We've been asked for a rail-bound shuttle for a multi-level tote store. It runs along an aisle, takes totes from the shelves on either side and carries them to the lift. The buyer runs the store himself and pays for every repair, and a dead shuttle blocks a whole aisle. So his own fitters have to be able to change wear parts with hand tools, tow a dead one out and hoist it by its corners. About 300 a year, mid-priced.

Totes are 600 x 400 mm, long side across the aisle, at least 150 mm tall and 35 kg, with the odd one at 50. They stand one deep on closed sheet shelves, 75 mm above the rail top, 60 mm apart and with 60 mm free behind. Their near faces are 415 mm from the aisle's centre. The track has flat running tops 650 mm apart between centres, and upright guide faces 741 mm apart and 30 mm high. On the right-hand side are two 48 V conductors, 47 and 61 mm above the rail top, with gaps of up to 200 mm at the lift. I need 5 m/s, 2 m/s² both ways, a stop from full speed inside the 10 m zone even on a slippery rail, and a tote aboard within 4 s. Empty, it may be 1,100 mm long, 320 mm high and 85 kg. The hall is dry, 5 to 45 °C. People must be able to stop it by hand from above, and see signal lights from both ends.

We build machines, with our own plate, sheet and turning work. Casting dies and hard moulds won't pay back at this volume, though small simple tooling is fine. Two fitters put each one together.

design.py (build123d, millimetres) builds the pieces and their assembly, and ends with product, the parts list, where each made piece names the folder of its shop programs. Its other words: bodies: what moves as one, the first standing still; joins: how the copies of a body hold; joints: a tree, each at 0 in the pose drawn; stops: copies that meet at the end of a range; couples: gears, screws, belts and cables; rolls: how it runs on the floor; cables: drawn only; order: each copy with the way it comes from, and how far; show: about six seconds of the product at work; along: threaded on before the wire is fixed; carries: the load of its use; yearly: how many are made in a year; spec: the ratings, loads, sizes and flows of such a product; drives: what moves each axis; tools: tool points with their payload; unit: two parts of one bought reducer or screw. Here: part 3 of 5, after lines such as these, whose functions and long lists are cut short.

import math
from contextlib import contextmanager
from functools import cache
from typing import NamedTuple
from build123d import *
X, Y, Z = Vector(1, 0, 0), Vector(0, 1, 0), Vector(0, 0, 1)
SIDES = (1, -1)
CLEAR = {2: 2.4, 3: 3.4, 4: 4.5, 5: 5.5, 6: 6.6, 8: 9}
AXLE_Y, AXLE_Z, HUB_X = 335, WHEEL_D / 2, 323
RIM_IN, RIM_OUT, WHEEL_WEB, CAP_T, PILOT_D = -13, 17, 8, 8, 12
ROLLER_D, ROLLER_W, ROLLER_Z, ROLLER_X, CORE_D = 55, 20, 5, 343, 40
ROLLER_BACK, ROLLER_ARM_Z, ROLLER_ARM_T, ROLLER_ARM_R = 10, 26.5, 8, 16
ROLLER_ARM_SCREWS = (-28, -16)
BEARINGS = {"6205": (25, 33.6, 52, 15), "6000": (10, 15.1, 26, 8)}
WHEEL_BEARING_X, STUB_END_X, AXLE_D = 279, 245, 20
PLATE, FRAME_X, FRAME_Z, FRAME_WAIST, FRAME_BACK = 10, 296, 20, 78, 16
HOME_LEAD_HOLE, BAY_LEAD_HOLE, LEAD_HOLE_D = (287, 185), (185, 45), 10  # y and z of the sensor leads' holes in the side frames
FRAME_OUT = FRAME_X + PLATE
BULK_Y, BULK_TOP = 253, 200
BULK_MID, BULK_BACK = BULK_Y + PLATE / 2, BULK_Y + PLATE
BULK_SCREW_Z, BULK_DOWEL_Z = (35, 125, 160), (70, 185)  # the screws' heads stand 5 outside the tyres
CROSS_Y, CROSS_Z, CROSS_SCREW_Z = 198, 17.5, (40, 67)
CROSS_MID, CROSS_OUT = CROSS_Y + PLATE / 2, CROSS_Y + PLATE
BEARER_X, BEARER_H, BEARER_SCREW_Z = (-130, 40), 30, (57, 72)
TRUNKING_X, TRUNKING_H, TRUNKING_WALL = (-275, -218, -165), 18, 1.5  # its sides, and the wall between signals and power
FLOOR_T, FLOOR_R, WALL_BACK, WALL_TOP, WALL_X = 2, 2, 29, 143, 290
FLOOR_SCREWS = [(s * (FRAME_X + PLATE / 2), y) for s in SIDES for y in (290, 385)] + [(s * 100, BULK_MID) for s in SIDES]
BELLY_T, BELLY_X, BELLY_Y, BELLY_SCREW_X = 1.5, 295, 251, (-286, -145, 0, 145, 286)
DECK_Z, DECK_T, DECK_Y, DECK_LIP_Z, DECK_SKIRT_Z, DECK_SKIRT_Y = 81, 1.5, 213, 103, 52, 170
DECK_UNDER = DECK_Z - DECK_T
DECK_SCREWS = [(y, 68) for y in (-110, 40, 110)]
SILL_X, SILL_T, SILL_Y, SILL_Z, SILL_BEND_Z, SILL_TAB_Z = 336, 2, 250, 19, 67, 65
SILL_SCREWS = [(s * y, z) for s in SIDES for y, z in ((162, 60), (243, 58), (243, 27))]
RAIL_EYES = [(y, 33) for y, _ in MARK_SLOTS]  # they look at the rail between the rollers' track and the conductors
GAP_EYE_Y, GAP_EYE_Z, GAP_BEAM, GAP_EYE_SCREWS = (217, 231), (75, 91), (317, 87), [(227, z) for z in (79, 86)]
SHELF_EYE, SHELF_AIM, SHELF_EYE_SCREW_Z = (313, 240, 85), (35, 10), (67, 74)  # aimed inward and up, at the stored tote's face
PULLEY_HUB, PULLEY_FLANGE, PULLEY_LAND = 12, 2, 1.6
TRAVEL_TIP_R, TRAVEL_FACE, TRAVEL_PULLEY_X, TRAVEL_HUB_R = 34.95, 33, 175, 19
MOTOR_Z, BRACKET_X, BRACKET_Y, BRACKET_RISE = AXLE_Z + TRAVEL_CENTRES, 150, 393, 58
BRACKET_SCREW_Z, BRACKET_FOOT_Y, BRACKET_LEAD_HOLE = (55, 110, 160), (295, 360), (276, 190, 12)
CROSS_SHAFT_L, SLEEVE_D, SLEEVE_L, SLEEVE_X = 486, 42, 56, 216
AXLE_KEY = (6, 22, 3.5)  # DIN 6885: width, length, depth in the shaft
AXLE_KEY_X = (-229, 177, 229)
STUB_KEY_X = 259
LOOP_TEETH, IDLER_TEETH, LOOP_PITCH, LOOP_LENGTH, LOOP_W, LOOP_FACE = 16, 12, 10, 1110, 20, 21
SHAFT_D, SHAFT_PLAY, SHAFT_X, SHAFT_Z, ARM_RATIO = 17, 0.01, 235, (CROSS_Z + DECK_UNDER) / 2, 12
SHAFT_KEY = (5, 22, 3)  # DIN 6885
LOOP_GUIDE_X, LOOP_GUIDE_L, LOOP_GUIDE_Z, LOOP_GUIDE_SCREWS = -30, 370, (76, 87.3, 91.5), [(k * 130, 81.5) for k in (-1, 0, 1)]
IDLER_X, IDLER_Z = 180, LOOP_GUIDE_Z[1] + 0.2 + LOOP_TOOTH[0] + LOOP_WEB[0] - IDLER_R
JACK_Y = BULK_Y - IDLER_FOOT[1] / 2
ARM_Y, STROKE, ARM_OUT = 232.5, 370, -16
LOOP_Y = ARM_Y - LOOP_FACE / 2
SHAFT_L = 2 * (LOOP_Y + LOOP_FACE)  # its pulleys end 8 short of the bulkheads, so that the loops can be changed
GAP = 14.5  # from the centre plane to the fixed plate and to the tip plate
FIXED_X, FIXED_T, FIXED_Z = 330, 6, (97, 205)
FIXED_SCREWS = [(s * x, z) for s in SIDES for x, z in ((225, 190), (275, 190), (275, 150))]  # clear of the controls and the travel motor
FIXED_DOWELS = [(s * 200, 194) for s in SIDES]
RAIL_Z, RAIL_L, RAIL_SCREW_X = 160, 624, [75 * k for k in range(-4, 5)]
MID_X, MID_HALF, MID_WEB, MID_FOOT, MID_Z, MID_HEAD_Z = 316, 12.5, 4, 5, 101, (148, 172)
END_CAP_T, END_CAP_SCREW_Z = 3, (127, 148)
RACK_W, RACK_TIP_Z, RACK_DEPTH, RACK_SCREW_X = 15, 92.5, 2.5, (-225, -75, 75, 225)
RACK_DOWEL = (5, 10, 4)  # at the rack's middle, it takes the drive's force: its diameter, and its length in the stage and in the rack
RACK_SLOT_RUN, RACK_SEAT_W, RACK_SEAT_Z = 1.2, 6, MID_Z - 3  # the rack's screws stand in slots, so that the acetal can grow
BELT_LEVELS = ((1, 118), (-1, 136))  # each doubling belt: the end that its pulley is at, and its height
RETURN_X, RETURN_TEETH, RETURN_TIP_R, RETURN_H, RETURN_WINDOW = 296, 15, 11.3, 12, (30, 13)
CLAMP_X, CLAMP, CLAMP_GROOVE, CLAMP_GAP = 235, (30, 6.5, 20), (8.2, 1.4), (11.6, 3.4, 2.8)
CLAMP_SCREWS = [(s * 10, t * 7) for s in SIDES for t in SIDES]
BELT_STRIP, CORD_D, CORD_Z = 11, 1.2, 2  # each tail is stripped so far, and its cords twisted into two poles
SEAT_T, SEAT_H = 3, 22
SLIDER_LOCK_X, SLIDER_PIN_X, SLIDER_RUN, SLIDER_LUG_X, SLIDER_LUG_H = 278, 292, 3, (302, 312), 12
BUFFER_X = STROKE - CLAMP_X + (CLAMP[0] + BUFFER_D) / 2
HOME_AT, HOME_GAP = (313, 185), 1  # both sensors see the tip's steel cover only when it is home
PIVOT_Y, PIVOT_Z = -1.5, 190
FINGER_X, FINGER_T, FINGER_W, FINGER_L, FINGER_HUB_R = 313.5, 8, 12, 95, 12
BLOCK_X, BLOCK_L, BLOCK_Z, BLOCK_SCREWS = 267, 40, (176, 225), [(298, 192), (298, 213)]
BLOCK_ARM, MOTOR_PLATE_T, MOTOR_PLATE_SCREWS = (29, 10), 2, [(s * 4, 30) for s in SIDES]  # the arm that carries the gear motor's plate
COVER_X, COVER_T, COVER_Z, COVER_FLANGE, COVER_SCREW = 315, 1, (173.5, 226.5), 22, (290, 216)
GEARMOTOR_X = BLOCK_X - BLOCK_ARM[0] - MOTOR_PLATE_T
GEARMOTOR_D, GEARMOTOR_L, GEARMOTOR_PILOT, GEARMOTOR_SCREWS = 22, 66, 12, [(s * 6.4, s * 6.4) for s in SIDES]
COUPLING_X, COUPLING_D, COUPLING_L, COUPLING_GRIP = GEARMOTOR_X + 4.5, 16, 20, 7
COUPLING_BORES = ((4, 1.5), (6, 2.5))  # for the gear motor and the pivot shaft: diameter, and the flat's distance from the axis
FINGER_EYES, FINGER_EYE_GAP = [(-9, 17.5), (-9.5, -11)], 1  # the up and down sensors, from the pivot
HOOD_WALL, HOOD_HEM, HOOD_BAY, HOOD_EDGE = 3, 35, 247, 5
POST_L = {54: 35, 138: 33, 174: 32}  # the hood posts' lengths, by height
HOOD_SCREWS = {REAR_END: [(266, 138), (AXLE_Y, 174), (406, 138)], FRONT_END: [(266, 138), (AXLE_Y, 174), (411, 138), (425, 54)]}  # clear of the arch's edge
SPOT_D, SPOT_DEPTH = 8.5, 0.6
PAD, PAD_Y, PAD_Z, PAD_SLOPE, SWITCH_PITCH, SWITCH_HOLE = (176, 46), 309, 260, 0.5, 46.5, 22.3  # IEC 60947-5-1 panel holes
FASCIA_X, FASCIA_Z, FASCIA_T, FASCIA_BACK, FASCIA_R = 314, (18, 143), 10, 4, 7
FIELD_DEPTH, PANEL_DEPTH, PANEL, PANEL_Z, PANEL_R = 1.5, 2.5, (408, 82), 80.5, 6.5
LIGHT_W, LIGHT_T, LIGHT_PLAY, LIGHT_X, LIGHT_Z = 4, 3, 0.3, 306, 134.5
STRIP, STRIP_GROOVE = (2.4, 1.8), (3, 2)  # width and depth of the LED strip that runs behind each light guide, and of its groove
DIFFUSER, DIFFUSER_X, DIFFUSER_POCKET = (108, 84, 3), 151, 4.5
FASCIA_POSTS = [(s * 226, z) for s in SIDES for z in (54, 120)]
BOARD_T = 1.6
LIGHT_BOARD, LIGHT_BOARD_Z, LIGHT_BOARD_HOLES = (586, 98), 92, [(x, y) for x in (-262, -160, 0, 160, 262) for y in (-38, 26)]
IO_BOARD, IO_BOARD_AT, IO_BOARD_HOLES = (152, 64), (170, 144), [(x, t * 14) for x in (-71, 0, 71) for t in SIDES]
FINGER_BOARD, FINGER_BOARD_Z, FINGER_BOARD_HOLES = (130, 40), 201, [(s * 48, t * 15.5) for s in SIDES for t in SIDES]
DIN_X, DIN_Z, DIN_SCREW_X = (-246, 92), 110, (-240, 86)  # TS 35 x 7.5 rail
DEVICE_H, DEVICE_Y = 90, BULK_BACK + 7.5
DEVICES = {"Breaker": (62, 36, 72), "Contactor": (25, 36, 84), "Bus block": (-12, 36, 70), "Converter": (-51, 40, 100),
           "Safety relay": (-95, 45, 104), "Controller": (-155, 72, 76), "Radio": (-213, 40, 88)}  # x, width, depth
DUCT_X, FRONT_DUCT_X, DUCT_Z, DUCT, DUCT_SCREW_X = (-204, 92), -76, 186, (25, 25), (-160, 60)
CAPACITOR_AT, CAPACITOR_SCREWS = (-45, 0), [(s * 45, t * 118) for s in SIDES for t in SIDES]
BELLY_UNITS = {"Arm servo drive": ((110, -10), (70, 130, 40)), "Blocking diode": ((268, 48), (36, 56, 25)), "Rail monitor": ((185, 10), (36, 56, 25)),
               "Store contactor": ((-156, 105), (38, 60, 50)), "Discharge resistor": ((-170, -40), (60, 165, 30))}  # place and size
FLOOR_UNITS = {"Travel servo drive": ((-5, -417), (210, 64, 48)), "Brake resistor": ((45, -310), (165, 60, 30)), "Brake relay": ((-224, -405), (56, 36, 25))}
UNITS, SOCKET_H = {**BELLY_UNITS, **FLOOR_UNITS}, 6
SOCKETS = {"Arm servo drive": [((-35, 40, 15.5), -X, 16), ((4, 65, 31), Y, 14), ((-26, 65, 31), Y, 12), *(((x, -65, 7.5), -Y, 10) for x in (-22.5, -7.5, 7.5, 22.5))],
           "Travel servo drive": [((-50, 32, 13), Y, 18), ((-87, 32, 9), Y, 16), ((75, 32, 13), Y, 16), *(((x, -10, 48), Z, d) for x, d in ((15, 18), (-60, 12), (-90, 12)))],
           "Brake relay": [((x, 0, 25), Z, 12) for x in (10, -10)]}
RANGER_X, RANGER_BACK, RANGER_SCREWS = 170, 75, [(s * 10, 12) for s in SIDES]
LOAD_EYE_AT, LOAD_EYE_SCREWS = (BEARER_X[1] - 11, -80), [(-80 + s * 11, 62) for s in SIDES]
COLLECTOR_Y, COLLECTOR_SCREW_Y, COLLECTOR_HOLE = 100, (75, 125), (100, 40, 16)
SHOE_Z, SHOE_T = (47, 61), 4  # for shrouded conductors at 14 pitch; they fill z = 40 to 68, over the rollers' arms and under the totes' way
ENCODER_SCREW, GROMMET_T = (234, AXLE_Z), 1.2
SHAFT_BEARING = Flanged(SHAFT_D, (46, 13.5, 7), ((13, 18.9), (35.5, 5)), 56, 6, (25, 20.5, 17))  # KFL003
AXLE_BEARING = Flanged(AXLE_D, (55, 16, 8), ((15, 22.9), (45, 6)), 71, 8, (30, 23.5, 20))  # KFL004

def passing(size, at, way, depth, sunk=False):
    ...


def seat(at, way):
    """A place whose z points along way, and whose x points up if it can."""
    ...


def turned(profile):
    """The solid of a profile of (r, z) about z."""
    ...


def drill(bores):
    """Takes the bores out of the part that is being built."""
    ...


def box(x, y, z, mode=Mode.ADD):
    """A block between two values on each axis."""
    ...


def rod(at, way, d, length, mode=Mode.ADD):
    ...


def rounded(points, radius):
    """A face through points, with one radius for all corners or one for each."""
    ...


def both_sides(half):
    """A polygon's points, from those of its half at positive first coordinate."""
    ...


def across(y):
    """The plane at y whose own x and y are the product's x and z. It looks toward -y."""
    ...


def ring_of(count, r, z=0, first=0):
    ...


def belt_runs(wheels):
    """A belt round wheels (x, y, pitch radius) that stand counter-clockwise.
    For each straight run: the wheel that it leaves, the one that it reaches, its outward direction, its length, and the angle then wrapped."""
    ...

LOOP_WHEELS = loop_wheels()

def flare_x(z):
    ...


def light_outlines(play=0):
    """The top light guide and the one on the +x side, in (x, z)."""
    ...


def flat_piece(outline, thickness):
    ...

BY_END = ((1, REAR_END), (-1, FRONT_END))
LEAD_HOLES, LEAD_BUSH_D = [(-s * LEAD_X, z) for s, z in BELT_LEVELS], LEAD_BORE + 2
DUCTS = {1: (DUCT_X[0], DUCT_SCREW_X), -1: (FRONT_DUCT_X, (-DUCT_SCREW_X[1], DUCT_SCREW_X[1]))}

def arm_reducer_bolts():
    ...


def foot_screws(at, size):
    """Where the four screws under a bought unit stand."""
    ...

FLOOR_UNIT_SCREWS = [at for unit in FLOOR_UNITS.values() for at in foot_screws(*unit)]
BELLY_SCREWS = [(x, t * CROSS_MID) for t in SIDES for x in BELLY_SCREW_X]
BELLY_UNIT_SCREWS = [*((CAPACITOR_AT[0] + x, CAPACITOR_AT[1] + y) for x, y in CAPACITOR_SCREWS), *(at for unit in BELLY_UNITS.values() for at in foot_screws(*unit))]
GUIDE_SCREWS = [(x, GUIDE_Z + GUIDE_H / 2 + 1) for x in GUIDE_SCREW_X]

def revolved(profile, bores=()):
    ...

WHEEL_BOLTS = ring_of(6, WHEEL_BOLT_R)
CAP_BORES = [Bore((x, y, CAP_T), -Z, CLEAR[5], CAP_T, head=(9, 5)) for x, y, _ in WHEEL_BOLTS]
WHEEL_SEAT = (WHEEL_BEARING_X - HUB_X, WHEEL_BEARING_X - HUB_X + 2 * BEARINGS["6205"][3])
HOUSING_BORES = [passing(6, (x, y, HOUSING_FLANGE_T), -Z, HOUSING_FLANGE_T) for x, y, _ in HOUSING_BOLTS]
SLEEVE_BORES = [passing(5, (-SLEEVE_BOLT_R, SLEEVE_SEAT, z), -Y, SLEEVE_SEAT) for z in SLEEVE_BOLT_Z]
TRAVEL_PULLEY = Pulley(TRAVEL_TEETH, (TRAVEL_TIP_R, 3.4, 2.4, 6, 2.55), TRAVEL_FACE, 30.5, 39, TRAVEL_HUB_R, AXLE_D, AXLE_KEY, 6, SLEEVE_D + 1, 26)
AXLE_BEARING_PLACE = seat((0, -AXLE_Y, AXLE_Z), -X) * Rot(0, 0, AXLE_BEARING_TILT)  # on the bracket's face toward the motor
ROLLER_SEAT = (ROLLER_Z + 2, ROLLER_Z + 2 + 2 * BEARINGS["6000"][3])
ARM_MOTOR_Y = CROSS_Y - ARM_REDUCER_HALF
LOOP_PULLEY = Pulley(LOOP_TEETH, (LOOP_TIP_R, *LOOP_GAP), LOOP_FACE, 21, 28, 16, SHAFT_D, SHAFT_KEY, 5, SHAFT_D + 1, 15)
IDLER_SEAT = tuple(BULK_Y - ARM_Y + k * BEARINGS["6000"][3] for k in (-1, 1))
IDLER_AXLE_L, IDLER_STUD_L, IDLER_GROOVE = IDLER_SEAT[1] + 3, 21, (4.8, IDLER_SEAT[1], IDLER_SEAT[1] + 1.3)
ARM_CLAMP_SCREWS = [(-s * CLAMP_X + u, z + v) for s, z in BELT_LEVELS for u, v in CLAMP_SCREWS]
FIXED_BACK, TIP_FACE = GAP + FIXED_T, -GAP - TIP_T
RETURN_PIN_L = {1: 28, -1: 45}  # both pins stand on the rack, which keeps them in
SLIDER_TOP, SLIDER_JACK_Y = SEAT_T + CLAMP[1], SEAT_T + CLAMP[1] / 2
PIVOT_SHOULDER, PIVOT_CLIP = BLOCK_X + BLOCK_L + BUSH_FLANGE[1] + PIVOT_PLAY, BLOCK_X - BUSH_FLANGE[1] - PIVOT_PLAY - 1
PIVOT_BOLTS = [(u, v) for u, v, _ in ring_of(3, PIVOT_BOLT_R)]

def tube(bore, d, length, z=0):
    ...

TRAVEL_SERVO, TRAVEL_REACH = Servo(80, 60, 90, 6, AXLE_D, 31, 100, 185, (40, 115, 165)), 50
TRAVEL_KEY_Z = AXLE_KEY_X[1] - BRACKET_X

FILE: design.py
def make_rotor(s):
    with BuildPart() as part:
        rod((0, 0, -s.pinion), -Z, s.shaft, s.reducer + s.motor - s.pinion - 14)
        rod((0, 0, -s.reducer - 14.1), -Z, 0.55 * s.flange - 1, 0.45 * s.motor)
    return part.part


def make_gearmotor():
    with BuildPart() as part:
        add(turned([(2.05, 2), (GEARMOTOR_PILOT / 2, 2), (GEARMOTOR_PILOT / 2, 0), (GEARMOTOR_D / 2, 0), (GEARMOTOR_D / 2, -26), (10.5, -26), (10.5, -GEARMOTOR_L), (0, -GEARMOTOR_L),
                    (0, -12), (4, -12), (4, -7.9), (2.05, -7.9)]))
        for u, v in GEARMOTOR_SCREWS:
            rod((u, v, 0), -Z, 2, 5, Mode.SUBTRACT)
    return part.part


def make_gearmotor_shaft():
    end = COUPLING_X + COUPLING_GRIP - GEARMOTOR_X
    with BuildPart() as part:
        add(turned([(0, end), (1.99, end), (1.99, -8), (3.9, -8), (3.9, -11.9), (0, -11.9)]))
        box((COUPLING_BORES[0][1], 3), (-3, 3), (end - COUPLING_GRIP, end), Mode.SUBTRACT)
    return part.part


COUPLING_SCREW_Z = (COUPLING_GRIP / 2, COUPLING_L - COUPLING_GRIP / 2)


def make_coupling():
    """An Oldham coupling, which passes torque only."""
    with BuildPart() as part:
        rod((0, 0, 0), Z, COUPLING_D, COUPLING_L)
        for (d, _), start, z in zip(COUPLING_BORES, (0, COUPLING_L - COUPLING_GRIP - 0.3), COUPLING_SCREW_Z):
            rod((0, 0, start), Z, d, COUPLING_GRIP + 0.3, Mode.SUBTRACT)
            rod((0, 0, z), X, 3, COUPLING_D, Mode.SUBTRACT)
    return part.part


def make_bush(bore, d, length, flange=None):
    """Its outside is s7, for a reamed hole."""
    with BuildPart() as part:
        add(tube(bore, d + 0.03, length, -length))
        if flange:
            add(tube(bore, *flange))
    return part.part


def make_grommet(d, length=PLATE):
    r = d / 2
    return revolved([(r - 1, -length), (r, -length), (r, 0), (r + 1.5, 0), (r + 1.5, GROMMET_T), (r - 1, GROMMET_T)])


def make_blanking_plug():
    """Its lip springs out behind the plate."""
    r = COLLECTOR_HOLE[2] / 2
    return revolved([(0, 0), (r - 1.5, 0), (r - 1.5, -PLATE - 2), (r - 0.5, -PLATE - 2), (r + 0.6, -PLATE), (r, -PLATE), (r, 0), (r + 1.5, 0), (r + 1.5, GROMMET_T), (0, GROMMET_T)])


def make_trunking():
    """Closed, with one way for signals and one for power. It takes the looms across an arm's bay, under the loop and outside it."""
    (left, middle, right), wall, length = TRUNKING_X, TRUNKING_WALL, BULK_BACK - CROSS_Y
    with BuildPart() as part:
        extrude(across(length) * rounded([(left, 0), (right, 0), (right, TRUNKING_H), (left, TRUNKING_H)], wall), length)
        for x in ((left + wall, middle - wall / 2), (middle + wall / 2, right - wall)):
            box(x, (0, length), (wall, TRUNKING_H - wall), Mode.SUBTRACT)
    return part.part


GAP_EYE_FOOT, SHELF_BALL_R, SHELF_FOOT_T, SHELF_SOCKET = 3, 5, 3, (13, 1.5)  # the socket's diameter, and its reach past the ball's centre
SHELF_GRIP = 0.02  # the socket is clamped on the ball once the sensor is aimed


def make_gap_eye(depth):
    """A gap sensor or its reflector, which looks toward -y; x = 0 lies on the side frame, and z = 0 between its screws."""
    middle = sum(z for _, z in GAP_EYE_SCREWS) / 2
    with BuildPart() as part:
        box((0, 2 * (GAP_BEAM[0] - FRAME_OUT)), (GAP_EYE_Y[0], GAP_EYE_Y[0] + depth), [z - middle for z in GAP_EYE_Z])
        box((0, GAP_EYE_FOOT), GAP_EYE_Y, [z - middle for z in GAP_EYE_Z])
        drill([passing(3, (0, y, z - middle), X, GAP_EYE_FOOT) for y, z in GAP_EYE_SCREWS])
    return part.part


def make_shelf_sensor():
    """Its ball head, which looks along +z."""
    with BuildPart() as part:
        Sphere(SHELF_BALL_R)
        rod((0, 0, 0), Z, 5.5, 9)
    return part.part


def make_shelf_sensor_foot():
    """The ball's centre is the origin, and the side frame lies toward -x."""
    back, low = FRAME_OUT - SHELF_EYE[0], SHELF_EYE_SCREW_Z[0] - SHELF_EYE[2] - 3.5
    with BuildPart() as part:
        box((back, back + SHELF_FOOT_T), (-4.5, 4.5), (low, 0))
        rod((back, 0, 0), X, SHELF_SOCKET[0], SHELF_SOCKET[1] - back)
        Sphere(SHELF_BALL_R - SHELF_GRIP, mode=Mode.SUBTRACT)
        drill([passing(3, (back, 0, z - SHELF_EYE[2]), X, SHELF_FOOT_T) for z in SHELF_EYE_SCREW_Z])
    return part.part


def make_light_strip(k):
    return flat_piece(light_outlines(LIGHT_W - STRIP[0])[k], STRIP[1])


def make_barrel(d, length):
    """A cylindrical sensor that looks along +z from z = 0."""
    return revolved([(0, 0), (d / 2 - 0.3, 0), (d / 2, -0.3), (d / 2, -length), (0, -length)])


def make_encoder():
    """Hollow-shaft encoder, in the product's axes about the axle; its torque arm reaches the bulkhead."""
    foot = BULK_BACK - AXLE_Y
    with BuildPart() as part:
        rod((247, 0, 0), X, 58, 23)
        box((247, 248.5), (foot, 0), (-8, 8))
        box((ENCODER_SCREW[0] - 6, 248.5), (foot, foot + 1.5), (-8, 8))
        rod((258, 0, 0), Z, 12, 36)
        rod((247, 0, 0), X, 28.1, 23, Mode.SUBTRACT)
        rod((ENCODER_SCREW[0], foot, 0), Y, CLEAR[4], 2, Mode.SUBTRACT)
    return part.part


def make_encoder_rotor():
    return revolved([(9.99, 0), (16, 0), (16, 1.9), (14, 1.9), (14, 25.1), (16, 25.1), (16, 27), (9.99, 27)])


def make_din_rail():
    with BuildPart() as part:
        half = [(0, 13.5), (6.5, 13.5), (6.5, 17.5), (7.5, 17.5), (7.5, 12.5), (1, 12.5)]
        extrude(Plane.YZ.offset(DIN_X[0]) * rounded([*half, *((y, -z) for y, z in half[::-1])], 0), DIN_X[1] - DIN_X[0], dir=X)
        drill([passing(5, (x, 0, 0), Y, 1) for x in DIN_SCREW_X])
    return part.part


def make_device(name):
    """A module for the TS 35 rail, with a row of terminals above and below."""
    _, w, depth = DEVICES[name]
    x, top = (-w / 2, w / 2), DEVICE_H / 2
    with BuildPart() as part:
        box(x, (0, depth - 12), (-top, top))
        box(x, (0, depth), (-22.5, 22.5))
        box(x, (-3, 0), (-21, 21))
        box(x, (-1, 0), (-17.5, 17.5), Mode.SUBTRACT)
        box(x, (-3, 0), (-15, 15), Mode.SUBTRACT)
        count = int(w // 9)
        for k in range(count):
            for t in SIDES:
                rod(((k - (count - 1) / 2) * 9, depth - 12, t * 36), -Y, 5, 4, Mode.SUBTRACT)
        if name == "Breaker":
            box((-w / 2 + 3, w / 2 - 3), (depth, depth + 9), (2, 10))
        if name == "Radio":
            rod((0, 55, top), Z, 9, 60)
    return part.part


def make_duct(x0, screws):
    """Slotted duct, open toward +y."""
    with BuildPart() as part:
        box((x0, DUCT_X[1]), (0, DUCT[0]), (-DUCT[1] / 2, DUCT[1] / 2))
        box((x0, DUCT_X[1]), (1.5, DUCT[0]), (1.5 - DUCT[1] / 2, DUCT[1] / 2 - 1.5), Mode.SUBTRACT)
        with Locations(*((x, DUCT[0], 0) for x in range(x0 + 12, DUCT_X[1] - 6, 16))):
            Box(7, 38, 30, mode=Mode.SUBTRACT)
        drill([passing(4, (x, 0, 0), Y, 1.5) for x in screws])
    return part.part


def make_capacitor():
    """18 cells of 3 V in series, on a carrier with balancing circuit, charge limiter and fuse."""
    with BuildPart() as part:
        box((-54, 54), (-126, 126), (0, 8))
        with Locations((0, 0, 8)), GridLocations(36, 36, 3, 6):
            Cylinder(17.5, 50, align=(Align.CENTER, Align.CENTER, Align.MIN))
        box((-20, 20), (110, 126), (8, 32))
        for at in CAPACITOR_SCREWS:
            rod((*at, 0), Z, 4, 8, Mode.SUBTRACT)
    return part.part


def make_unit(name, fins_x=None):
    """A closed unit that stands on four screws."""
    size = UNITS[name][1]
    with BuildPart() as part:
        Box(*size, align=(Align.CENTER, Align.CENTER, Align.MIN))
        chamfer(part.edges().group_by(Axis.Z)[-1], 2)
        if fins_x is not None:
            with Locations((fins_x, 0, size[2])), GridLocations(7, 0, 7, 1):
                Box(4, size[1], 10, mode=Mode.SUBTRACT)
        for at, way, d in SOCKETS.get(name, ()):
            rod(at, way, d, SOCKET_H)
        for x, y in foot_screws((0, 0), size):
            rod((x, y, 0), Z, 4, 9, Mode.SUBTRACT)
    return part.part


def make_ranger():
    with BuildPart() as part:
        box((-15, 15), (-22, 22), (-11, 0))
        rod((0, 22, -5.5), -Y, 8, 0.5, Mode.SUBTRACT)
        for at in RANGER_SCREWS:
            rod((*at, 0), -Z, 3, 8, Mode.SUBTRACT)
    return part.part


def make_load_eye():
    with BuildPart() as part:
        box((-6, 6), (-16, 16), (57, DECK_UNDER - 1.5))
        drill([passing(3, (-6, y - LOAD_EYE_AT[1], z), X, 12) for y, z in LOAD_EYE_SCREWS])
    return part.part


def make_collector():
    """Two sprung shoes on an insulating arm; x = 0 under the side frame's middle."""
    with BuildPart() as part:
        box((-5, 5), (-35, 35), (10, FRAME_Z))
        box((0, 53), (-18, 18), (10, 17))
        box((42, 53), (-18, 18), (10, SHOE_Z[1] + SHOE_T))
        for z in SHOE_Z:
            box((53, 60), (-8, 8), (z - SHOE_T / 2, z + SHOE_T / 2))
            extrude(Plane.XY.offset(z) * rounded([(60, -35), (63, -35), (67, -25), (67, 25), (63, 35), (60, 35)], 0), SHOE_T / 2, both=True)
        drill([passing(5, (0, y - COLLECTOR_Y, 10), Z, 10) for y in COLLECTOR_SCREW_Y])
    return part.part


SWITCH_TAIL, HOOD_PLUG_L = -32, 28
SWITCH_BODY = [(0, SWITCH_TAIL - 8), (6, SWITCH_TAIL - 8), (6, SWITCH_TAIL), (10.5, SWITCH_TAIL), (10.5, -16), (11, -15), (11, 0)]  # M12 plug, and M22 x 1 barrel for a 22.3 panel hole


def make_hood_plug():
    return revolved([(0, -9), (6, -9), (6, 0), (7.5, 0), (7.5, -12), (6.5, -12), (6.5, -20), (4.5, -HOOD_PLUG_L), (0, -HOOD_PLUG_L)])


def make_stop_switch():
    return revolved([*SWITCH_BODY, (13.5, 0), (13.5, 5), (0, 5)])


def make_stop_button():
    with BuildPart() as part:
        with BuildSketch(Plane.XZ):
            add(rounded([(0, 5), (14, 5), (14, 15), (19, 15), (19, 20.5), (8, 22), (0, 22)], (0, 0, 0, 2, 2.5, 0, 0)))
        revolve(axis=Axis.Z)
    return part.part


def make_selector():
    with BuildPart() as part:
        add(turned([*SWITCH_BODY, (14, 0), (14, 7), (13, 8), (0, 8)]))
        extrude(Plane.XY.offset(8) * rounded(both_sides([(4, -11), (4, 11)]), 2), 13.5)
    return part.part


def make_service_socket():
    with BuildPart() as part:
        add(turned([*SWITCH_BODY, (11.5, 0), (11.5, 11), (10.5, 12), (0, 12)]))
        extrude(rounded(both_sides([(16, -16), (16, 16)]), 4), 2.5)
    return part.part


# ---------------------------------------------------------------- where the copies stand, in the order of assembly

# The rollers' nuts, and screws into metal that touch no ABS, are set with thread locker; dowels are m6 in H7
PLACES, BODIES, JOINS, ORDER = {}, {"frame": []}, [], []
WORK = [ORDER]
TURN = {1: Location(), -1: Rot(0, 0, 180)}
END = {1: "rear", -1: "front"}
HAND = {1: "right", -1: "left"}
NORMS = {"Cap screw": "ISO4762", "Button screw": "ISO7380", "Hood screw": "ISO7380", "Countersunk screw": "ISO10642", "Set screw": "ISO4026"}


def plain(vector):
    return [round(c, 3) + 0 for c in Vector(vector)]


def turn_of(place, way):
    return (place * Pos(way)).position - place.position


def stand(name, places, body="frame"):
    """Adds copies of a piece to a body, and gives their names."""
    places = places if isinstance(places, list) else [places]
    known = PLACES.setdefault(name, [])
    copies = [f"{name}-{len(known) + k + 1}" for k in range(len(places))]
    known += places
    BODIES.setdefault(body, []).extend(copies)
    return copies


def step(copies, way=None, travel=40, **more):
    WORK[-1].append({"put": copies, **({"from": plain(way), "travel": travel} if way is not None else {}), **more})


def put(name, places, way=None, travel=40, body="frame", join=None, **more):
    """Stands copies and fits them. way is where they come from, in their own axes; join is (copy, kind)."""
    places = places if isinstance(places, list) else [places]
    copies, by_way = stand(name, places, body), {}
    for copy, place in zip(copies, places):
        by_way.setdefault(None if way is None else tuple(plain(turn_of(place, way))), []).append(copy)
        if join:
            JOINS.append([copy, *join])
    for world, some in by_way.items():
        step(some, world, travel, **more)
    return copies[0]


def screws(name, points, way, frame=Location(), body="frame"):
    """Screws whose heads look along way."""
    return put(name, [frame * seat(p, way) for p in points], Z, int(name.split("x")[-1]) + 4, body)


def bearing(name, place, way, travel, housing, outer_body, inner_body):
    outer, inner = stand(f"{name} outer ring", place, outer_body), stand(f"{name} inner ring", place, inner_body)
    step(outer + inner, turn_of(place, way), travel)
    JOINS.append([outer[0], housing, "press"])
    return inner[0]


@contextmanager
def bench(name, way=None, travel=40, **more):
    """What is put together aside, and then fitted as one."""
    WORK.append([])
    yield
    ORDER.append({"group": name, "steps": WORK.pop()})
    step(["@" + name], way, travel, **more)


def key(shaft_place, d, size, z, body):
    return put(f"Key {size[0]}x{size[1]}", shaft_place * Pos(d / 2 - size[2], 0, z), X, size[0] + 2, body)


def set_screw(name, hub_place, d, size, z, body):
    """It bears on the key's back."""
    screws(name, [(d / 2 - size[2] + size[0] + int(name.split("x")[-1]), 0, z)], X, hub_place, body)


def servo(name, case, output, body):
    """The four parts of a geared servo motor, which go in as one."""
    step(stand(f"{name} reducer", case) + stand(f"{name} motor", case) + stand(f"{name} output", output, body) + stand(f"{name} rotor", case, f"{name.lower()} rotor"))


def fit_flange(name, p, place, body, travel=8):
    put(name, place * Pos(0, 0, p.face), Z, travel, body)
    screws("Countersunk screw M3x8", [(x, y, p.face + PULLEY_FLANGE) for x, y in p.ring_bolts], Z, place, body)


def in_mesh(k, y, way):
    """The place at y of the loop's wheel k, with a groove under a tooth of the belt."""
    run = 0
    for _, wheel, outward, length, wrap in belt_runs(LOOP_WHEELS):
        run += length
        if wheel == LOOP_WHEELS[k]:
            tooth, pitch = outward + -run % LOOP_PITCH / wheel[2], LOOP_PITCH / wheel[2]
            upmost = tooth + round((math.pi / 2 - tooth) / pitch) * pitch
            return Location(Plane((wheel[0], y, wheel[1]), x_dir=(math.cos(upmost), 0, math.sin(upmost)), z_dir=way))
        run += wrap * wheel[2]


def fit_arm_drive():
    shaft, body = in_mesh(2, 0, Y), "arm shaft"
    put("Rear cross plate", Pos(0, CROSS_Y, 0))
    with bench("arm servo", -Y, 20):
        servo("Arm", seat((SHAFT_X, ARM_MOTOR_Y, SHAFT_Z), X) * Rot(0, 0, 180), shaft * Pos(0, 0, ARM_MOTOR_Y), body)
    screws("Cap screw M5x20", [(SHAFT_X + u, CROSS_OUT, SHAFT_Z + v) for u, v in arm_reducer_bolts()], Y)
    put("Deck bearer", [Pos(x, 0, 0) for x in BEARER_X], -Y, 20)
    put("Front cross plate", TURN[-1] * Pos(0, CROSS_Y, 0), Y, 20)
    for t in SIDES:
        screws("Cap screw M5x20", [(x, t * CROSS_OUT, z) for x in BEARER_X for z in BEARER_SCREW_Z], Y * t)
    bearing_unit = Location(Plane((SHAFT_X, -CROSS_Y, SHAFT_Z), x_dir=X, z_dir=Y))
    insert = bearing_unit * Rot(0, 0, 180)
    step(stand("Shaft bearing housing", bearing_unit) + stand("Shaft bearing insert", insert, body), Y, 10)
    screws("Cap screw M6x16", [(*at, SHAFT_BEARING.housing[2]) for at in SHAFT_BEARING.bolts], Z, bearing_unit)
    with bench(body, Y, SHAFT_L):
        put("Arm shaft", shaft, body=body)
        key(shaft, SHAFT_D - SHAFT_PLAY, SHAFT_KEY, ARM_MOTOR_Y, body)
    screws("Set screw M4x4", [(0, (SHAFT_D - SHAFT_PLAY) / 2 + 4, SHAFT_BEARING.ring[2])], Y, insert, body)
    for t in SIDES:
        pulley = in_mesh(2, t * LOOP_Y, Y * t)
        key(shaft, SHAFT_D - SHAFT_PLAY, SHAFT_KEY, t * LOOP_Y, body)
        with bench(f"{END[t]} loop pulley", Y * t, 40):
            put("Loop pulley", pulley, body=body)
            fit_flange("Loop flange", LOOP_PULLEY, pulley, body)
        set_screw("Set screw M5x5", pulley, SHAFT_D - SHAFT_PLAY, SHAFT_KEY, LOOP_PULLEY.set_screw_bore.at[2], body)


IDLERS = ("near", "far")


def fit_idler(t, k):
    body, place = f"{END[t]} {IDLERS[k]} idler", in_mesh(k, t * ARM_Y, Y * -t)
    axle = Location(Plane((LOOP_WHEELS[k][0], t * BULK_Y, IDLER_Z), x_dir=X, z_dir=Y * -t))
    put("Idler axle", axle, Z, IDLER_STUD_L + 4)
    put("Washer M8", axle * Pos(0, 0, -PLATE - 1.6), -Z, 15)
    put("Nut M8", axle * seat((0, 0, -PLATE - 1.6), -Z), Z, 12)
    with bench(body, Y * -t, 25):
        wheel = put("Loop idler", place, body=body)
        for z in (-BEARINGS["6000"][3], 0):
            bearing("Idler bearing", place * Pos(0, 0, z), Z, 25, wheel, body, "frame")
    put("Idler circlip", axle * Pos(0, 0, IDLER_SEAT[1]), Z, 8)


def fit_chassis():
    for s in SIDES:
        frame = put("Side frame", Pos(s * (FRAME_X + PLATE / 2) - PLATE / 2, 0, 0), X * s, 20)
        put(f"Grommet {LEAD_HOLE_D}", [seat((s * FRAME_OUT, t * y, z), X * s) for t in SIDES for y, z in (HOME_LEAD_HOLE, BAY_LEAD_HOLE)], Z, 12, join=(frame, "press"))
        y, z, d = COLLECTOR_HOLE
        name, hold = (f"Grommet {d}", "press") if s > 0 else ("Blanking plug", "snap")
        put(name, [seat((s * FRAME_OUT, t * y, z), X * s) for t in SIDES], Z, 14, join=(frame, hold))
        screws("Cap screw M5x20", [(s * FRAME_OUT, t * CROSS_MID, z) for t in SIDES for z in CROSS_SCREW_Z], X * s)
    for t in SIDES:
        with bench(f"{END[t]} bulkhead", Y * t, 260):
            plate = put(f"{END[t].title()} bulkhead", TURN[t] * Pos(0, BULK_Y, 0))
            guide = Pos(LOOP_GUIDE_X, 0, 0) * TURN[t]
            put("Loop guide", guide * Pos(0, ARM_Y, 0), -Y, 10)
            screws("Cap screw M5x25", [(x, BULK_BACK, z) for x, z in LOOP_GUIDE_SCREWS], Y, guide)
            for k in range(len(IDLERS)):
                fit_idler(t, k)
            if t < 0:
                put("Motor bracket", Pos(BRACKET_X, 0, 0), -Y, 10)
                screws("Countersunk screw M6x20", [(BRACKET_X + PLATE / 2, -BULK_Y, z) for z in BRACKET_SCREW_Z], Y)
        for s in SIDES:
            put("Dowel 5x20", [seat((s * FRAME_OUT, t * BULK_MID, z), X * -s) for z in BULK_DOWEL_Z], -Z, 24, join=(plate, "press"))
            screws("Cap screw M5x20", [(s * FRAME_OUT, t * BULK_MID, z) for z in BULK_SCREW_Z], X * s)
        # The loop is endless: it passes between pulley and bulkhead, and goes over the flanges while the far idler is slid in
        put("Loop belt", Location(across(t * ARM_Y)), in_place="threaded")
        screws("Cap screw M4x60", [(-FRAME_OUT, t * JACK_Y, IDLER_Z)], -X)
        put("Trunking", Pos(0, min(t * CROSS_Y, t * BULK_BACK), FRAME_Z), -Z, 25, join=(plate, "glue"))
    load_eye = Pos(*LOAD_EYE_AT, 0)
    put("Load sensor", load_eye, Z, 30)
    screws("Cap screw M3x20", [(LOAD_EYE_AT[0] - 6, y, z) for y, z in LOAD_EYE_SCREWS], -X)
    with bench("belly", -Z, 70):
        put("Belly pan", Pos(0, 0, CROSS_Z - BELLY_T))
        put("Supercapacitor", Pos(*CAPACITOR_AT, CROSS_Z), Z, 10)
        for name, (at, _) in BELLY_UNITS.items():
            put(name, Pos(*at, CROSS_Z), Z, 10)
        screws("Button screw M4x8", [(x, y, CROSS_Z - BELLY_T) for x, y in BELLY_UNIT_SCREWS], -Z)
    screws("Button screw M5x10", [(x, y, CROSS_Z - BELLY_T) for x, y in BELLY_SCREWS], -Z)
    with bench("deck", Z, 160):
        put("Deck", Location())
        for t in SIDES:
            put("Tote guide", TURN[t] * Pos(0, DECK_Y, 0), -Y, 10)
            screws("Button screw M3x8", [(x, DECK_Y + DECK_T, z) for x, z in GUIDE_SCREWS], Y, TURN[t])
    for s in SIDES:
        screws("Button screw M4x8", [(s * (FRAME_OUT + DECK_T), y, z) for y, z in DECK_SCREWS], X * s)


def arm_frame(t, stage):
    """Stage 0 is the fixed plate, 1 the middle stage and 2 the tip."""
    return Pos(stage * ARM_OUT, 0, 0) * TURN[t] * Pos(0, ARM_Y, 0)


def finger_name(t, s):
    return f"{END[t]} {HAND[s * t]} finger"


def fit_middle_stage(t):
    fixed, mid, tip = (arm_frame(t, k) for k in range(3))
    body = f"{END[t]} middle"
    stage = put("Middle stage", mid, body=body)
    for s, z in BELT_LEVELS:
        pulley, hub = mid * Pos(s * RETURN_X, 0, z), f"{END[t]} {HAND[s * t]} return pulley"
        with bench(hub, Y, 30):
            wheel = put("Return pulley", pulley, body=hub)
            put("Return bush", pulley * Pos(0, 0, RETURN_H / 2), Z, 15, hub, (wheel, "press"))
        put(f"Dowel 5x{RETURN_PIN_L[s]}", mid * Pos(s * RETURN_X, 0, MID_Z), -Z, 55, body, (stage, "press"))
        pin = put("Dowel 5x16", mid * seat((s * BUFFER_X, -8, z), Y), Z, 20, body, (stage, "press"))
        put("Buffer", [mid * seat((s * BUFFER_X, k * MID_WEB, z), Y * k) for k in SIDES], Z, 8, body, (pin, "press"))
    put("Dowel 5x14", mid * Pos(0, 0, MID_Z - RACK_DOWEL[2]), -Z, 18, body, (stage, "press"))
    put("Liner", [mid * Pos(0, 0, RAIL_Z) * Rot(roll, 0, 0) for roll in (0, 180)], X, 2 * MID_X + 5, body)
    for turn in TURN.values():
        put("End cap", mid * turn * Pos(MID_X, 0, 0), X, 10, body)
        screws("Cap screw M3x8", [(MID_X + END_CAP_T, 0, z) for z in END_CAP_SCREW_Z], X, mid * turn, body)
    put("Rail", fixed * Pos(0, GAP, RAIL_Z) * Rot(180, 0, 0), X, RAIL_L + 40)
    put("Rail", tip * Pos(0, -GAP, RAIL_Z), X, RAIL_L + 40, f"{END[t]} tip")


def fit_finger(t, s):
    tip, body, finger = arm_frame(t, 2), f"{END[t]} tip", finger_name(t, s)
    axis, plate_x = tip * Location(Plane((0, PIVOT_Y, PIVOT_Z), x_dir=Y, z_dir=X * s)), GEARMOTOR_X + MOTOR_PLATE_T
    motor, coupling = axis * Pos(0, 0, GEARMOTOR_X), axis * Pos(0, 0, COUPLING_X)
    with bench(finger, Y * t, 40):
        block = put(f"{HAND[s].title()} pivot block", tip * Pos(s * BLOCK_X, 0, 0), body=body)
        put("Finger bush", [axis * Pos(0, 0, BLOCK_X + BLOCK_L), axis * seat((0, 0, BLOCK_X), -Z)], Z, 12, body, (block, "press"))
        put("Finger sensor", [tip * seat((s * (FINGER_X - FINGER_EYE_GAP), PIVOT_Y + u, PIVOT_Z + v), X * s) for u, v in FINGER_EYES], Z, 32, body, (block, "glue"))
        put("Pivot shaft", axis, Z, 60, finger)
        put("Pivot circlip", axis * Pos(0, 0, PIVOT_CLIP), -Z, 14, finger)
        put("Finger coupling", coupling, -Z, 10, finger)
        with bench(f"{finger} motor", X * -s * t, 15):
            step(stand("Finger gearmotor", motor * Rot(0, 0, 45 * (1 - s)), body) + stand("Finger gearmotor shaft", motor, finger))
            put("Gearmotor plate", tip * Pos(min(s * GEARMOTOR_X, s * plate_x), PIVOT_Y, PIVOT_Z), X * s, 15, body)
            screws("Cap screw M2x6", [(s * plate_x, PIVOT_Y + u, PIVOT_Z + v) for u, v in GEARMOTOR_SCREWS], X * s, tip, body)
        screws("Cap screw M3x8", [(s * GEARMOTOR_X, PIVOT_Y + u, PIVOT_Z + v) for u, v in MOTOR_PLATE_SCREWS], X * -s, tip, body)
        screws("Set screw M3x5", [(flat + 5, 0, z) for (_, flat), z in zip(COUPLING_BORES, COUPLING_SCREW_Z)], X, coupling, finger)
    screws("Countersunk screw M4x10", [(s * x, TIP_FACE, z) for x, z in BLOCK_SCREWS], -Y, tip, body)
    put("Finger", tip * Pos(s * (FINGER_X + FINGER_T / 2) - FINGER_T / 2, PIVOT_Y, PIVOT_Z), X * s, 12, finger)
    screws("Countersunk screw M3x12", [(u, v, FINGER_X + FINGER_T) for u, v in PIVOT_BOLTS], Z, axis, finger)


def finger_board_place(t):
    return arm_frame(t, 2) * Location(Plane((0, MID_HALF - 5, FINGER_BOARD_Z), x_dir=X, z_dir=-Y))


def clamp_place(t, side, s, z):
    """On the fixed plate (side 1) or the tip plate (-1), with x toward the arm's end and y toward the middle stage."""
    return arm_frame(t, 1 - side) * Location(Plane((-s * CLAMP_X, side * GAP, z), x_dir=X * -s, z_dir=Z * s * side))


def fit_belt_end(name, place, body):
    back = place * Pos(0, SEAT_T, 0)
    with bench(f"{name} belt end", turn_of(place, Y), 10):
        end = put("Belt end", back, body=body)
        put("Belt terminal", back, X, BELT_STRIP + 2, body, (end, "crimp"))
    put("Belt clamp", back, Y, 10, body)

def fit_slider(t, s, z, plate):
    place = clamp_place(t, 1, s, z)
    put("Dowel 5x14", place * seat((SLIDER_PIN_X - CLAMP_X, -FIXED_T, 0), Y), Z, 18, join=(plate, "press"))
    with bench(f"{END[t]} {HAND[-s * t]} slider", Y * -t, 12):
        put("Belt slider", place)
        fit_belt_end(f"{END[t]} {HAND[-s * t]} fixed", place, "frame")
        screws("Countersunk screw M3x8", [(x, 0, v) for x, v in CLAMP_SCREWS], -Y, place)
    screws("Set screw M4x20", [(SLIDER_PIN_X - CLAMP_X + 2.5 + 20, SLIDER_JACK_Y, 0)], X, place)
    screws("Cap screw M5x8", [(SLIDER_LOCK_X - CLAMP_X, SEAT_T, 0)], Y, place)


def fit_arm(t):
    """The belts are first laid through the middle stage's windows; their free runs stand among the cables."""
    fixed, tip, body = arm_frame(t, 0), arm_frame(t, 2), f"{END[t]} tip"
    with bench(f"{END[t]} arm", Z, 150):
        fit_middle_stage(t)
        with bench(f"{END[t]} fixed plate", Y * t, 20):
            plate = put("Fixed plate", fixed)
            for s, z in BELT_LEVELS:
                fit_slider(t, s, z, plate)
        screws("Countersunk screw M4x12", [(x, FIXED_BACK, RAIL_Z) for x in RAIL_SCREW_X], Y, fixed)
        with bench(body, Y * -t, 45):
            put("Tip stage", tip, body=body)
            for s, z in BELT_LEVELS:
                put("Belt seat", clamp_place(t, -1, s, z), Y, 10, body)
                fit_belt_end(f"{END[t]} {HAND[-s * t]} tip", clamp_place(t, -1, s, z), body)
            screws("Countersunk screw M3x12", [(x, TIP_FACE, z) for x, z in ARM_CLAMP_SCREWS], -Y, tip, body)
            for s in SIDES:
                fit_finger(t, s)
            with bench(f"{END[t]} tip cover", Y * t, 35):
                cover = put("Tip cover", tip, body=body)
                put("Standoff M3x5", [tip * seat((x, MID_HALF, FINGER_BOARD_Z + z), -Y) for x, z in FINGER_BOARD_HOLES], -Z, 8, body, (cover, "press"))
                put("Finger board", finger_board_place(t), Z, 10, body)
                screws("Button screw M3x6", [(x, y, BOARD_T) for x, y in FINGER_BOARD_HOLES], Z, finger_board_place(t), body)
            screws("Button screw M3x8", [(s * COVER_SCREW[0], MID_HALF, COVER_SCREW[1]) for s in SIDES], Y, tip, body)
        screws("Countersunk screw M4x12", [(x, TIP_FACE, RAIL_Z) for x in RAIL_SCREW_X], -Y, tip, body)
        rack = Pos(ARM_OUT, t * ARM_Y, 0)
        put("Rack", rack, -Z, 10, f"{END[t]} middle")
        screws("Cap screw M3x12", [(x, 0, RACK_SEAT_Z) for x in RACK_SCREW_X], -Z, rack, f"{END[t]} middle")
    put("Dowel 5x16", [TURN[t] * seat((x, BULK_BACK, z), -Y) for x, z in FIXED_DOWELS], -Z, 20, join=(plate, "press"))
    screws("Countersunk screw M4x16", [(x, BULK_BACK, z) for x, z in FIXED_SCREWS], Y, TURN[t])
    put("Home sensor", [fixed * seat((s * HOME_AT[0], MID_HALF + HOME_GAP, HOME_AT[1]), -Y) for s in SIDES], -Z, 12)
    put("Home sensor nut", [fixed * seat((s * HOME_AT[0], FIXED_BACK, HOME_AT[1]), Y) for s in SIDES], Z, 24)
    put("Cable bush", [TURN[t] * seat((x, BULK_BACK, z), Y) for x, z in LEAD_HOLES], Z, 18, join=(f"{END[t].title()} bulkhead-1", "press"))


def wheel_body(t, s):
    return "drive axle" if t < 0 else f"{HAND[s]} rear wheel"


def hub(t, s):
    return seat((s * HUB_X, t * AXLE_Y, AXLE_Z), X * s)


def fit_running_gear():
    shaft = seat((0, -AXLE_Y, AXLE_Z), X)
    sleeves = [seat((x, -AXLE_Y, AXLE_Z), X) for x in (SLEEVE_X, -SLEEVE_X - SLEEVE_L)]
    bearing_unit, insert = Pos(BRACKET_X, 0, 0) * AXLE_BEARING_PLACE, seat((BRACKET_X, -AXLE_Y, AXLE_Z), -X) * Rot(0, 0, 180)
    motor, screw_z = seat((BRACKET_X, -AXLE_Y, MOTOR_Z), X), TRAVEL_PULLEY.set_screw_bore.at[2]
    pulleys = {"drive axle": shaft * Pos(0, 0, TRAVEL_PULLEY_X), "travel output": motor * Pos(0, 0, TRAVEL_PULLEY_X - BRACKET_X)}
    with bench("cross shaft", -Y, 190):
        put("Cross shaft", shaft, body="drive axle")
        step(stand("Axle bearing housing", bearing_unit) + stand("Axle bearing insert", insert, "drive axle"), X, CROSS_SHAFT_L / 2 - BRACKET_X + 30)
        for x in AXLE_KEY_X:
            key(shaft, AXLE_D, AXLE_KEY, x, "drive axle")
        put("Travel pulley", pulleys["drive axle"], Z, 85, "drive axle")
        set_screw("Set screw M6x6", pulleys["drive axle"], AXLE_D, AXLE_KEY, screw_z, "drive axle")
        for s, sleeve in zip(SIDES, sleeves):
            put("Sleeve", sleeve, Z * s, 35, "drive axle", ("Cross shaft-1", "clamp"))
    with bench("travel servo", path=[[-TRAVEL_REACH - 4, 0, 0], [0, 0, 120]]):
        servo("Travel", motor * Rot(0, 0, 180), motor, "travel output")
        key(motor, AXLE_D, AXLE_KEY, TRAVEL_KEY_Z, "travel output")
    bolts = ring_of(4, TRAVEL_SERVO.bolts / 2, PLATE + 1.6)
    put("Washer M6", [motor * Pos(at) * Pos(0, 0, -1.6) for at in bolts], Z, TRAVEL_REACH)
    screws("Cap screw M6x20", bolts[:1], Z, motor)
    put("Travel pulley", pulleys["travel output"], Z, 45, "travel output")
    set_screw("Set screw M6x6", pulleys["travel output"], AXLE_D, AXLE_KEY, screw_z, "travel output")
    # The belt slides onto the open pulleys, and their rings follow. At the end the motor is raised until it is taut, and screwed fast
    put("Travel belt", shaft * Pos(0, 0, TRAVEL_PULLEY_X + TRAVEL_FACE / 2) * Rot(0, 0, -90), Z, TRAVEL_FACE + 2)
    for body, pulley in pulleys.items():
        fit_flange("Travel flange", TRAVEL_PULLEY, pulley, body, SLEEVE_L + 12)
    for t in SIDES:
        for s in SIDES:
            body, place, housing = wheel_body(t, s), hub(t, s), seat((s * FRAME_OUT, t * AXLE_Y, AXLE_Z), X * s)
            with bench(f"{END[t]} {HAND[s]} cartridge", X * s, 70):
                shell = put("Bearing housing", housing)
                rings = [bearing("Wheel bearing", place * Pos(0, 0, WHEEL_SEAT[0] + k * BEARINGS["6205"][3]), -Z, 42, shell, "frame", body) for k in (1, 0)]
                put("Housing circlip", place * Pos(0, 0, WHEEL_SEAT[0] - 2), -Z, 10)
                stub = put("Stub axle", place, Z, 80, body)
                JOINS.extend([ring, stub, "press"] for ring in rings)
                put("Axle circlip", place * Pos(0, 0, WHEEL_SEAT[0] - 1.2), -Z, 40, body)
                if t < 0:
                    key(place, AXLE_D, AXLE_KEY, STUB_KEY_X - HUB_X, body)
                    JOINS.append([f"Sleeve-{1 + SIDES.index(s)}", stub, "clamp"])
            screws("Cap screw M6x16", [b.at for b in HOUSING_BORES], Z, housing)
    # The clamped axle lines the bearing unit up, which is then screwed fast; only after that is the belt tensioned
    for sleeve in sleeves:
        screws("Cap screw M5x20", [bore.at for bore in SLEEVE_BORES], Y, sleeve, "drive axle")
    put("Cap screw M8x16", [bearing_unit * Pos(*at, AXLE_BEARING.housing[2]) for at in AXLE_BEARING.bolts], path=[[-35, 0, 0], [0, -160, 0]])
    screws("Set screw M4x5", [(0, AXLE_D / 2 + 5, AXLE_BEARING.ring[2])], Y, insert, "drive axle")
    put("Cap screw M6x20", [motor * seat(at, Z) for at in bolts[1:]], Z, 75)
    step(stand("Encoder", Pos(0, AXLE_Y, AXLE_Z)) + stand("Encoder hub", seat((STUB_END_X, AXLE_Y, AXLE_Z), X), wheel_body(1, 1)), -X, 35)
    JOINS.append(["Encoder hub-1", "Stub axle-1", "clamp"])
    screws("Cap screw M4x8", [(ENCODER_SCREW[0], BULK_BACK + 1.5, ENCODER_SCREW[1])], Y)


def fit_wheel(t, s):
    body, place = wheel_body(t, s), hub(t, s)
    with bench(f"{END[t]} {HAND[s]} wheel", X * s, 40):
        wheel = put("Wheel", place, body=body)
        put("Tyre", place, body=body, join=(wheel, "overmould"), in_place="poured")
    put("Hub cap", place * Pos(0, 0, WHEEL_WEB), Z, 12, body)
    screws("Cap screw M5x20", [(x, y, WHEEL_WEB + CAP_T - CAP_BORES[0].head[1]) for x, y, _ in WHEEL_BOLTS], Z, place, body)


def roller_at(t, s):
    return Vector(s * ROLLER_X, t * (dict(BY_END)[t] - ROLLER_BACK), 0)


def fit_rollers():
    for t, end in BY_END:
        for s in SIDES:
            body, place = f"{END[t]} {HAND[s]} roller", Pos(roller_at(t, s))
            flip = Location() if s == t else Pos(0, 0, ROLLER_ARM_T) * Rot(0, 180, 0)
            with bench(body, X * s, 20):
                core = put("Roller core", place, body=body)
                put("Roller tread", place, Z, ROLLER_W + 2, body, (core, "overmould"))
                rings = [bearing("Roller bearing", place * Pos(0, 0, ROLLER_SEAT[0] + k * BEARINGS["6000"][3]), -Z, 22, core, body, "frame") for k in (1, 0)]
                pin = put("Roller pin", place, Z, 25)
                JOINS.extend([ring, pin, "press"] for ring in rings)
                put("Roller circlip", place * Pos(0, 0, ROLLER_SEAT[0] - 1), -Z, 8)
                put("Roller arm", place * Pos(0, 0, ROLLER_ARM_Z) * TURN[t] * flip, Z * s * t, 20)
                put("Nut M8", place * Pos(0, 0, ROLLER_ARM_Z + ROLLER_ARM_T), Z, 12)
            screws("Cap screw M5x20", [(s * FRAME_X, t * (end - ROLLER_BACK + y), ROLLER_ARM_Z + ROLLER_ARM_T / 2) for y in ROLLER_ARM_SCREWS], X * -s)


IO_POST_L = 10


def io_board_place(t):
    return TURN[t] * Location(Plane((IO_BOARD_AT[0], BULK_BACK + IO_POST_L, IO_BOARD_AT[1]), x_dir=-X, z_dir=Y))


def fit_controls():
    with bench("rail devices", Y, 20):
        rail = put("Mounting rail", Pos(0, BULK_BACK, DIN_Z))
        for name, (x, _, _) in DEVICES.items():
            put(name, Pos(x, DEVICE_Y, DIN_Z), -X, 400, join=(rail, "clamp"))
    screws("Button screw M5x10", [(x, BULK_BACK + 1, DIN_Z) for x in DIN_SCREW_X], Y)
    for t in SIDES:
        put(f"{END[t].title()} duct", TURN[t] * Pos(0, BULK_BACK, DUCT_Z), Z, 40)
        screws("Button screw M4x8", [(x, BULK_BACK + 1.5, DUCT_Z) for x in DUCTS[t][1]], Y, TURN[t])
        put("Post M3x10", [io_board_place(t) * Pos(x, y, -IO_POST_L) for x, y in IO_BOARD_HOLES], Z, 8)
        put("IO board", io_board_place(t), Z, 10)
        screws("Button screw M3x6", [(x, y, BOARD_T) for x, y in IO_BOARD_HOLES], Z, io_board_place(t))


def light_board_place(t):
    return TURN[t] * Location(Plane((0, dict(BY_END)[t] - WALL_BACK - FLOOR_T + 8, LIGHT_BOARD_Z), x_dir=-X, z_dir=Y))


def fit_nose(t, end):
    """A floor with its end wall, light board and fascia."""
    turn, wall, face = TURN[t], end - WALL_BACK - FLOOR_T, end - FASCIA_BACK
    with bench(f"{END[t]} nose", Y * t, 260):
        pan = put(f"{END[t].title()} floor", turn)
        put("Standoff M3x8", [turn * seat((x, wall, LIGHT_BOARD_Z + z), Y) for x, z in LIGHT_BOARD_HOLES], -Z, 10, join=(pan, "press"))
        put("Light board", light_board_place(t), Z, 10)
        screws("Button screw M3x6", [(x, y, BOARD_T) for x, y in LIGHT_BOARD_HOLES], Z, light_board_place(t))
        with bench(f"{END[t]} fascia", Y * t, 25):
            fascia = put("Fascia", turn * Pos(0, face, 0))
            for name, y in (("Top", face - FIELD_DEPTH), ("Side", face)):
                for part, back, depth in (("strip", LIGHT_T + STRIP_GROOVE[1] - STRIP[1], STRIP[1]), ("guide", 0, LIGHT_T)):
                    put(f"{name} light {part}", turn * Location(across(y - back)), -Z, 8, join=(fascia, "glue"))
                    if name == "Side":
                        put(f"{name} light {part}", turn * Location(across(y - back - depth)) * Rot(0, 180, 0), Z, 8, join=(fascia, "glue"))
            put("Diffuser", [turn * Location(across(face - FASCIA_T + DIFFUSER_POCKET)) * Pos(s * DIFFUSER_X, PANEL_Z) for s in SIDES], Z, 8, join=(fascia, "glue"))
            backs = [turn * seat((x, face - FASCIA_T, z), -Y) for x, z in FASCIA_POSTS]
            put("Insert M4", backs, Z, 8, join=(fascia, "press"))  # knurled, and melted in
            put("Post M4x15", backs, Z, 8)
        screws("Button screw M4x8", [(x, wall, z) for x, z in FASCIA_POSTS], -Y, turn)
        ranger = turn * Pos(RANGER_X, end - RANGER_BACK, FRAME_Z - FLOOR_T)
        put("Range finder", ranger, -Z, 10)
        screws("Button screw M3x8", [(x, y, FLOOR_T) for x, y in RANGER_SCREWS], Z, ranger)
        if t < 0:
            for name, (at, _) in FLOOR_UNITS.items():
                put(name, Pos(*at, FRAME_Z), Y, 10)
            screws("Button screw M4x8", [(x, y, FRAME_Z - FLOOR_T) for x, y in FLOOR_UNIT_SCREWS], -Z)
    feet = [(-BRACKET_X - PLATE / 2, y) for y in BRACKET_FOOT_Y] * (t < 0)
    screws("Button screw M5x10", [(x, y, FRAME_Z - FLOOR_T) for x, y in FLOOR_SCREWS + feet], -Z, turn)


def shelf_aim(t, s):
    inward, up = map(math.radians, SHELF_AIM)
    return Vector(s * math.cos(inward) * math.cos(up), -t * math.sin(inward) * math.cos(up), math.sin(up))


def fit_tote_sensors(t, s):
    """Each side has its gap sensor at one end of the bay, and the reflector at the other."""
    ball, middle = Vector(s * SHELF_EYE[0], t * SHELF_EYE[1], SHELF_EYE[2]), sum(z for _, z in GAP_EYE_SCREWS) / 2
    put("Gap reflector" if s == t else "Gap sensor", Location(Plane((s * FRAME_OUT, 0, middle), x_dir=X * s, z_dir=Z * s * t)), X, 10)
    step(stand("Shelf sensor foot", Pos(ball) * TURN[s]) + stand("Shelf sensor", seat(ball, shelf_aim(t, s))), X * s, 10)
    screws("Button screw M3x8", [*((s * (FRAME_OUT + GAP_EYE_FOOT), t * y, z) for y, z in GAP_EYE_SCREWS),
                                 *((s * (FRAME_OUT + SHELF_FOOT_T), ball.Y, z) for z in SHELF_EYE_SCREW_Z)], X * s)


def fit_sills():
    for s in SIDES:
        for t in SIDES:
            fit_tote_sensors(t, s)
        put("Rail sensor", [seat((s * (SILL_X - 2), y, z), X * s) for y, z in RAIL_EYES], Z, 50)
        put("Sensor nut", [seat((s * FRAME_OUT, y, z), X * s) for y, z in RAIL_EYES], Z, 32)
        put("Post M4x30", [seat((s * FRAME_OUT, y, z), X * s) for y, z in SILL_SCREWS], Z, 10)
        put("Sill", TURN[s] * Pos(SILL_X, 0, 0), X, 35)
        screws("Button screw M4x8", [(s * (SILL_X + SILL_T), y, z) for y, z in SILL_SCREWS], X * s)
    put("Collector", [Pos(FRAME_X + PLATE / 2, t * COLLECTOR_Y, 0) for t in SIDES], -Z, 55)
    screws("Cap screw M5x20", [(FRAME_X + PLATE / 2, t * y, 10) for t in SIDES for y in COLLECTOR_SCREW_Y], -Z)


def fit_hood(t, end):
    for s in SIDES:
        for y, z in HOOD_SCREWS[end]:
            put(f"Post M4x{POST_L[z]}", seat((s * FRAME_OUT, t * y, z), X * s), Z, 10)
    with bench(f"{END[t]} hood", Z, 220):
        put(f"{END[t].title()} hood", TURN[t])
        if t > 0:
            pad = [Pos(k * SWITCH_PITCH, PAD_Y, PAD_Z) for k in (-1, 0, 1)]
            put("Service socket", pad[0], Z, 50)
            put("Selector", pad[1], Z, 50)
            step(stand("Stop switch", pad[2]) + stand("Stop button", pad[2]), Z, 50)
            put("Switch nut", [p * Pos(0, 0, -HOOD_WALL - 4) for p in pad], -Z, 45)
            put("Hood plug", [p * Pos(0, 0, SWITCH_TAIL) for p in pad], -Z, 12)
    for s in SIDES:
        screws("Hood screw M4x8", [(s * (flare_x(z) - SPOT_DEPTH), t * y, z) for y, z in HOOD_SCREWS[end]], X * s)


fit_arm_drive()
fit_chassis()
for t in SIDES:
    fit_arm(t)
fit_controls()
fit_running_gear()
fit_rollers()
for t, end in BY_END:
    fit_nose(t, end)
fit_sills()
for t, end in BY_END:
    for s in SIDES:
        fit_wheel(t, s)
    fit_hood(t, end)


# ---------------------------------------------------------------- cables

RED, BLUE, BLACK, GREY, ORANGE, GREEN, YELLOW = (f"{colour} plastic" for colour in ("red", "blue", "black", "grey", "orange", "green", "yellow"))
POLES = (RED, BLUE)
POWER_Z, SIGNAL_Z, LEAD_Z = 33, 25, 32  # the looms' levels: power crosses over signals
POWER_X = [TRUNKING_X[1] + 5 + 6 * k for k in range(8)]
SIGNAL_X = {"trunk": -270, "fingers": -264, "CAN": -240, "stop": -235, "coil": -229, "monitor": -224}


def way_through(d, corners, frame=Location(), body="frame"):
    """A cable's points along a polygon whose corners are rounded to four diameters, or as far as its sides allow."""
    p = [(frame * Pos(c)).position for c in corners]
    ways = [(b - a).normalized() for a, b in zip(p, p[1:])]
    need = [0, *(4 * d * math.tan(math.radians(a.get_angle(b)) / 2) for a, b in zip(ways, ways[1:])), 0]
    share = [min(1, ((b - a).length - 0.2) / max(m + n, 0.1)) for a, b, m, n in zip(p, p[1:], need, need[1:])]
    points = [(p[0], ways[0])]
    for i in range(1, len(p) - 1):
        back = need[i] * min(share[i - 1], share[i])
        points += [(p[i] - ways[i - 1] * back, ways[i - 1]), (p[i] + ways[i] * back, ways[i])]
    return [[body, plain(at), plain(way)] for at, way in (*points, (p[-1], ways[-1]))]


def cable(d, finish, *corners, frame=Location(), body="frame"):
    return {"d": d, "finish": finish, "through": way_through(d, corners, frame, body)}


def terminal(name, k, row):
    """The floor of terminal k of a device's upper (1) or lower (-1) row."""
    x, width, depth = DEVICES[name]
    return Vector(x + (k - (width // 9 - 1) / 2) * 9, DEVICE_Y + depth - 16, DIN_Z + row * 36)


def at_y(point, y, z=None):
    return Vector(point.X, y, point.Z if z is None else z)


def socket_of(name, k):
    """The mouth of a unit's socket k."""
    (x, y), (at, way, _) = UNITS[name][0], SOCKETS[name][k]
    return Vector(x, y, FRAME_Z if name in FLOOR_UNITS else CROSS_Z) + Vector(at) + way * SOCKET_H


def side_of(name, way, shift, z):
    """A point on the side of a unit that looks along way."""
    (x, y), size = UNITS[name]
    return Vector(x + way.X * size[0] / 2, y + way.Y * size[1] / 2, z) + Vector(abs(way.Y), abs(way.X)) * shift
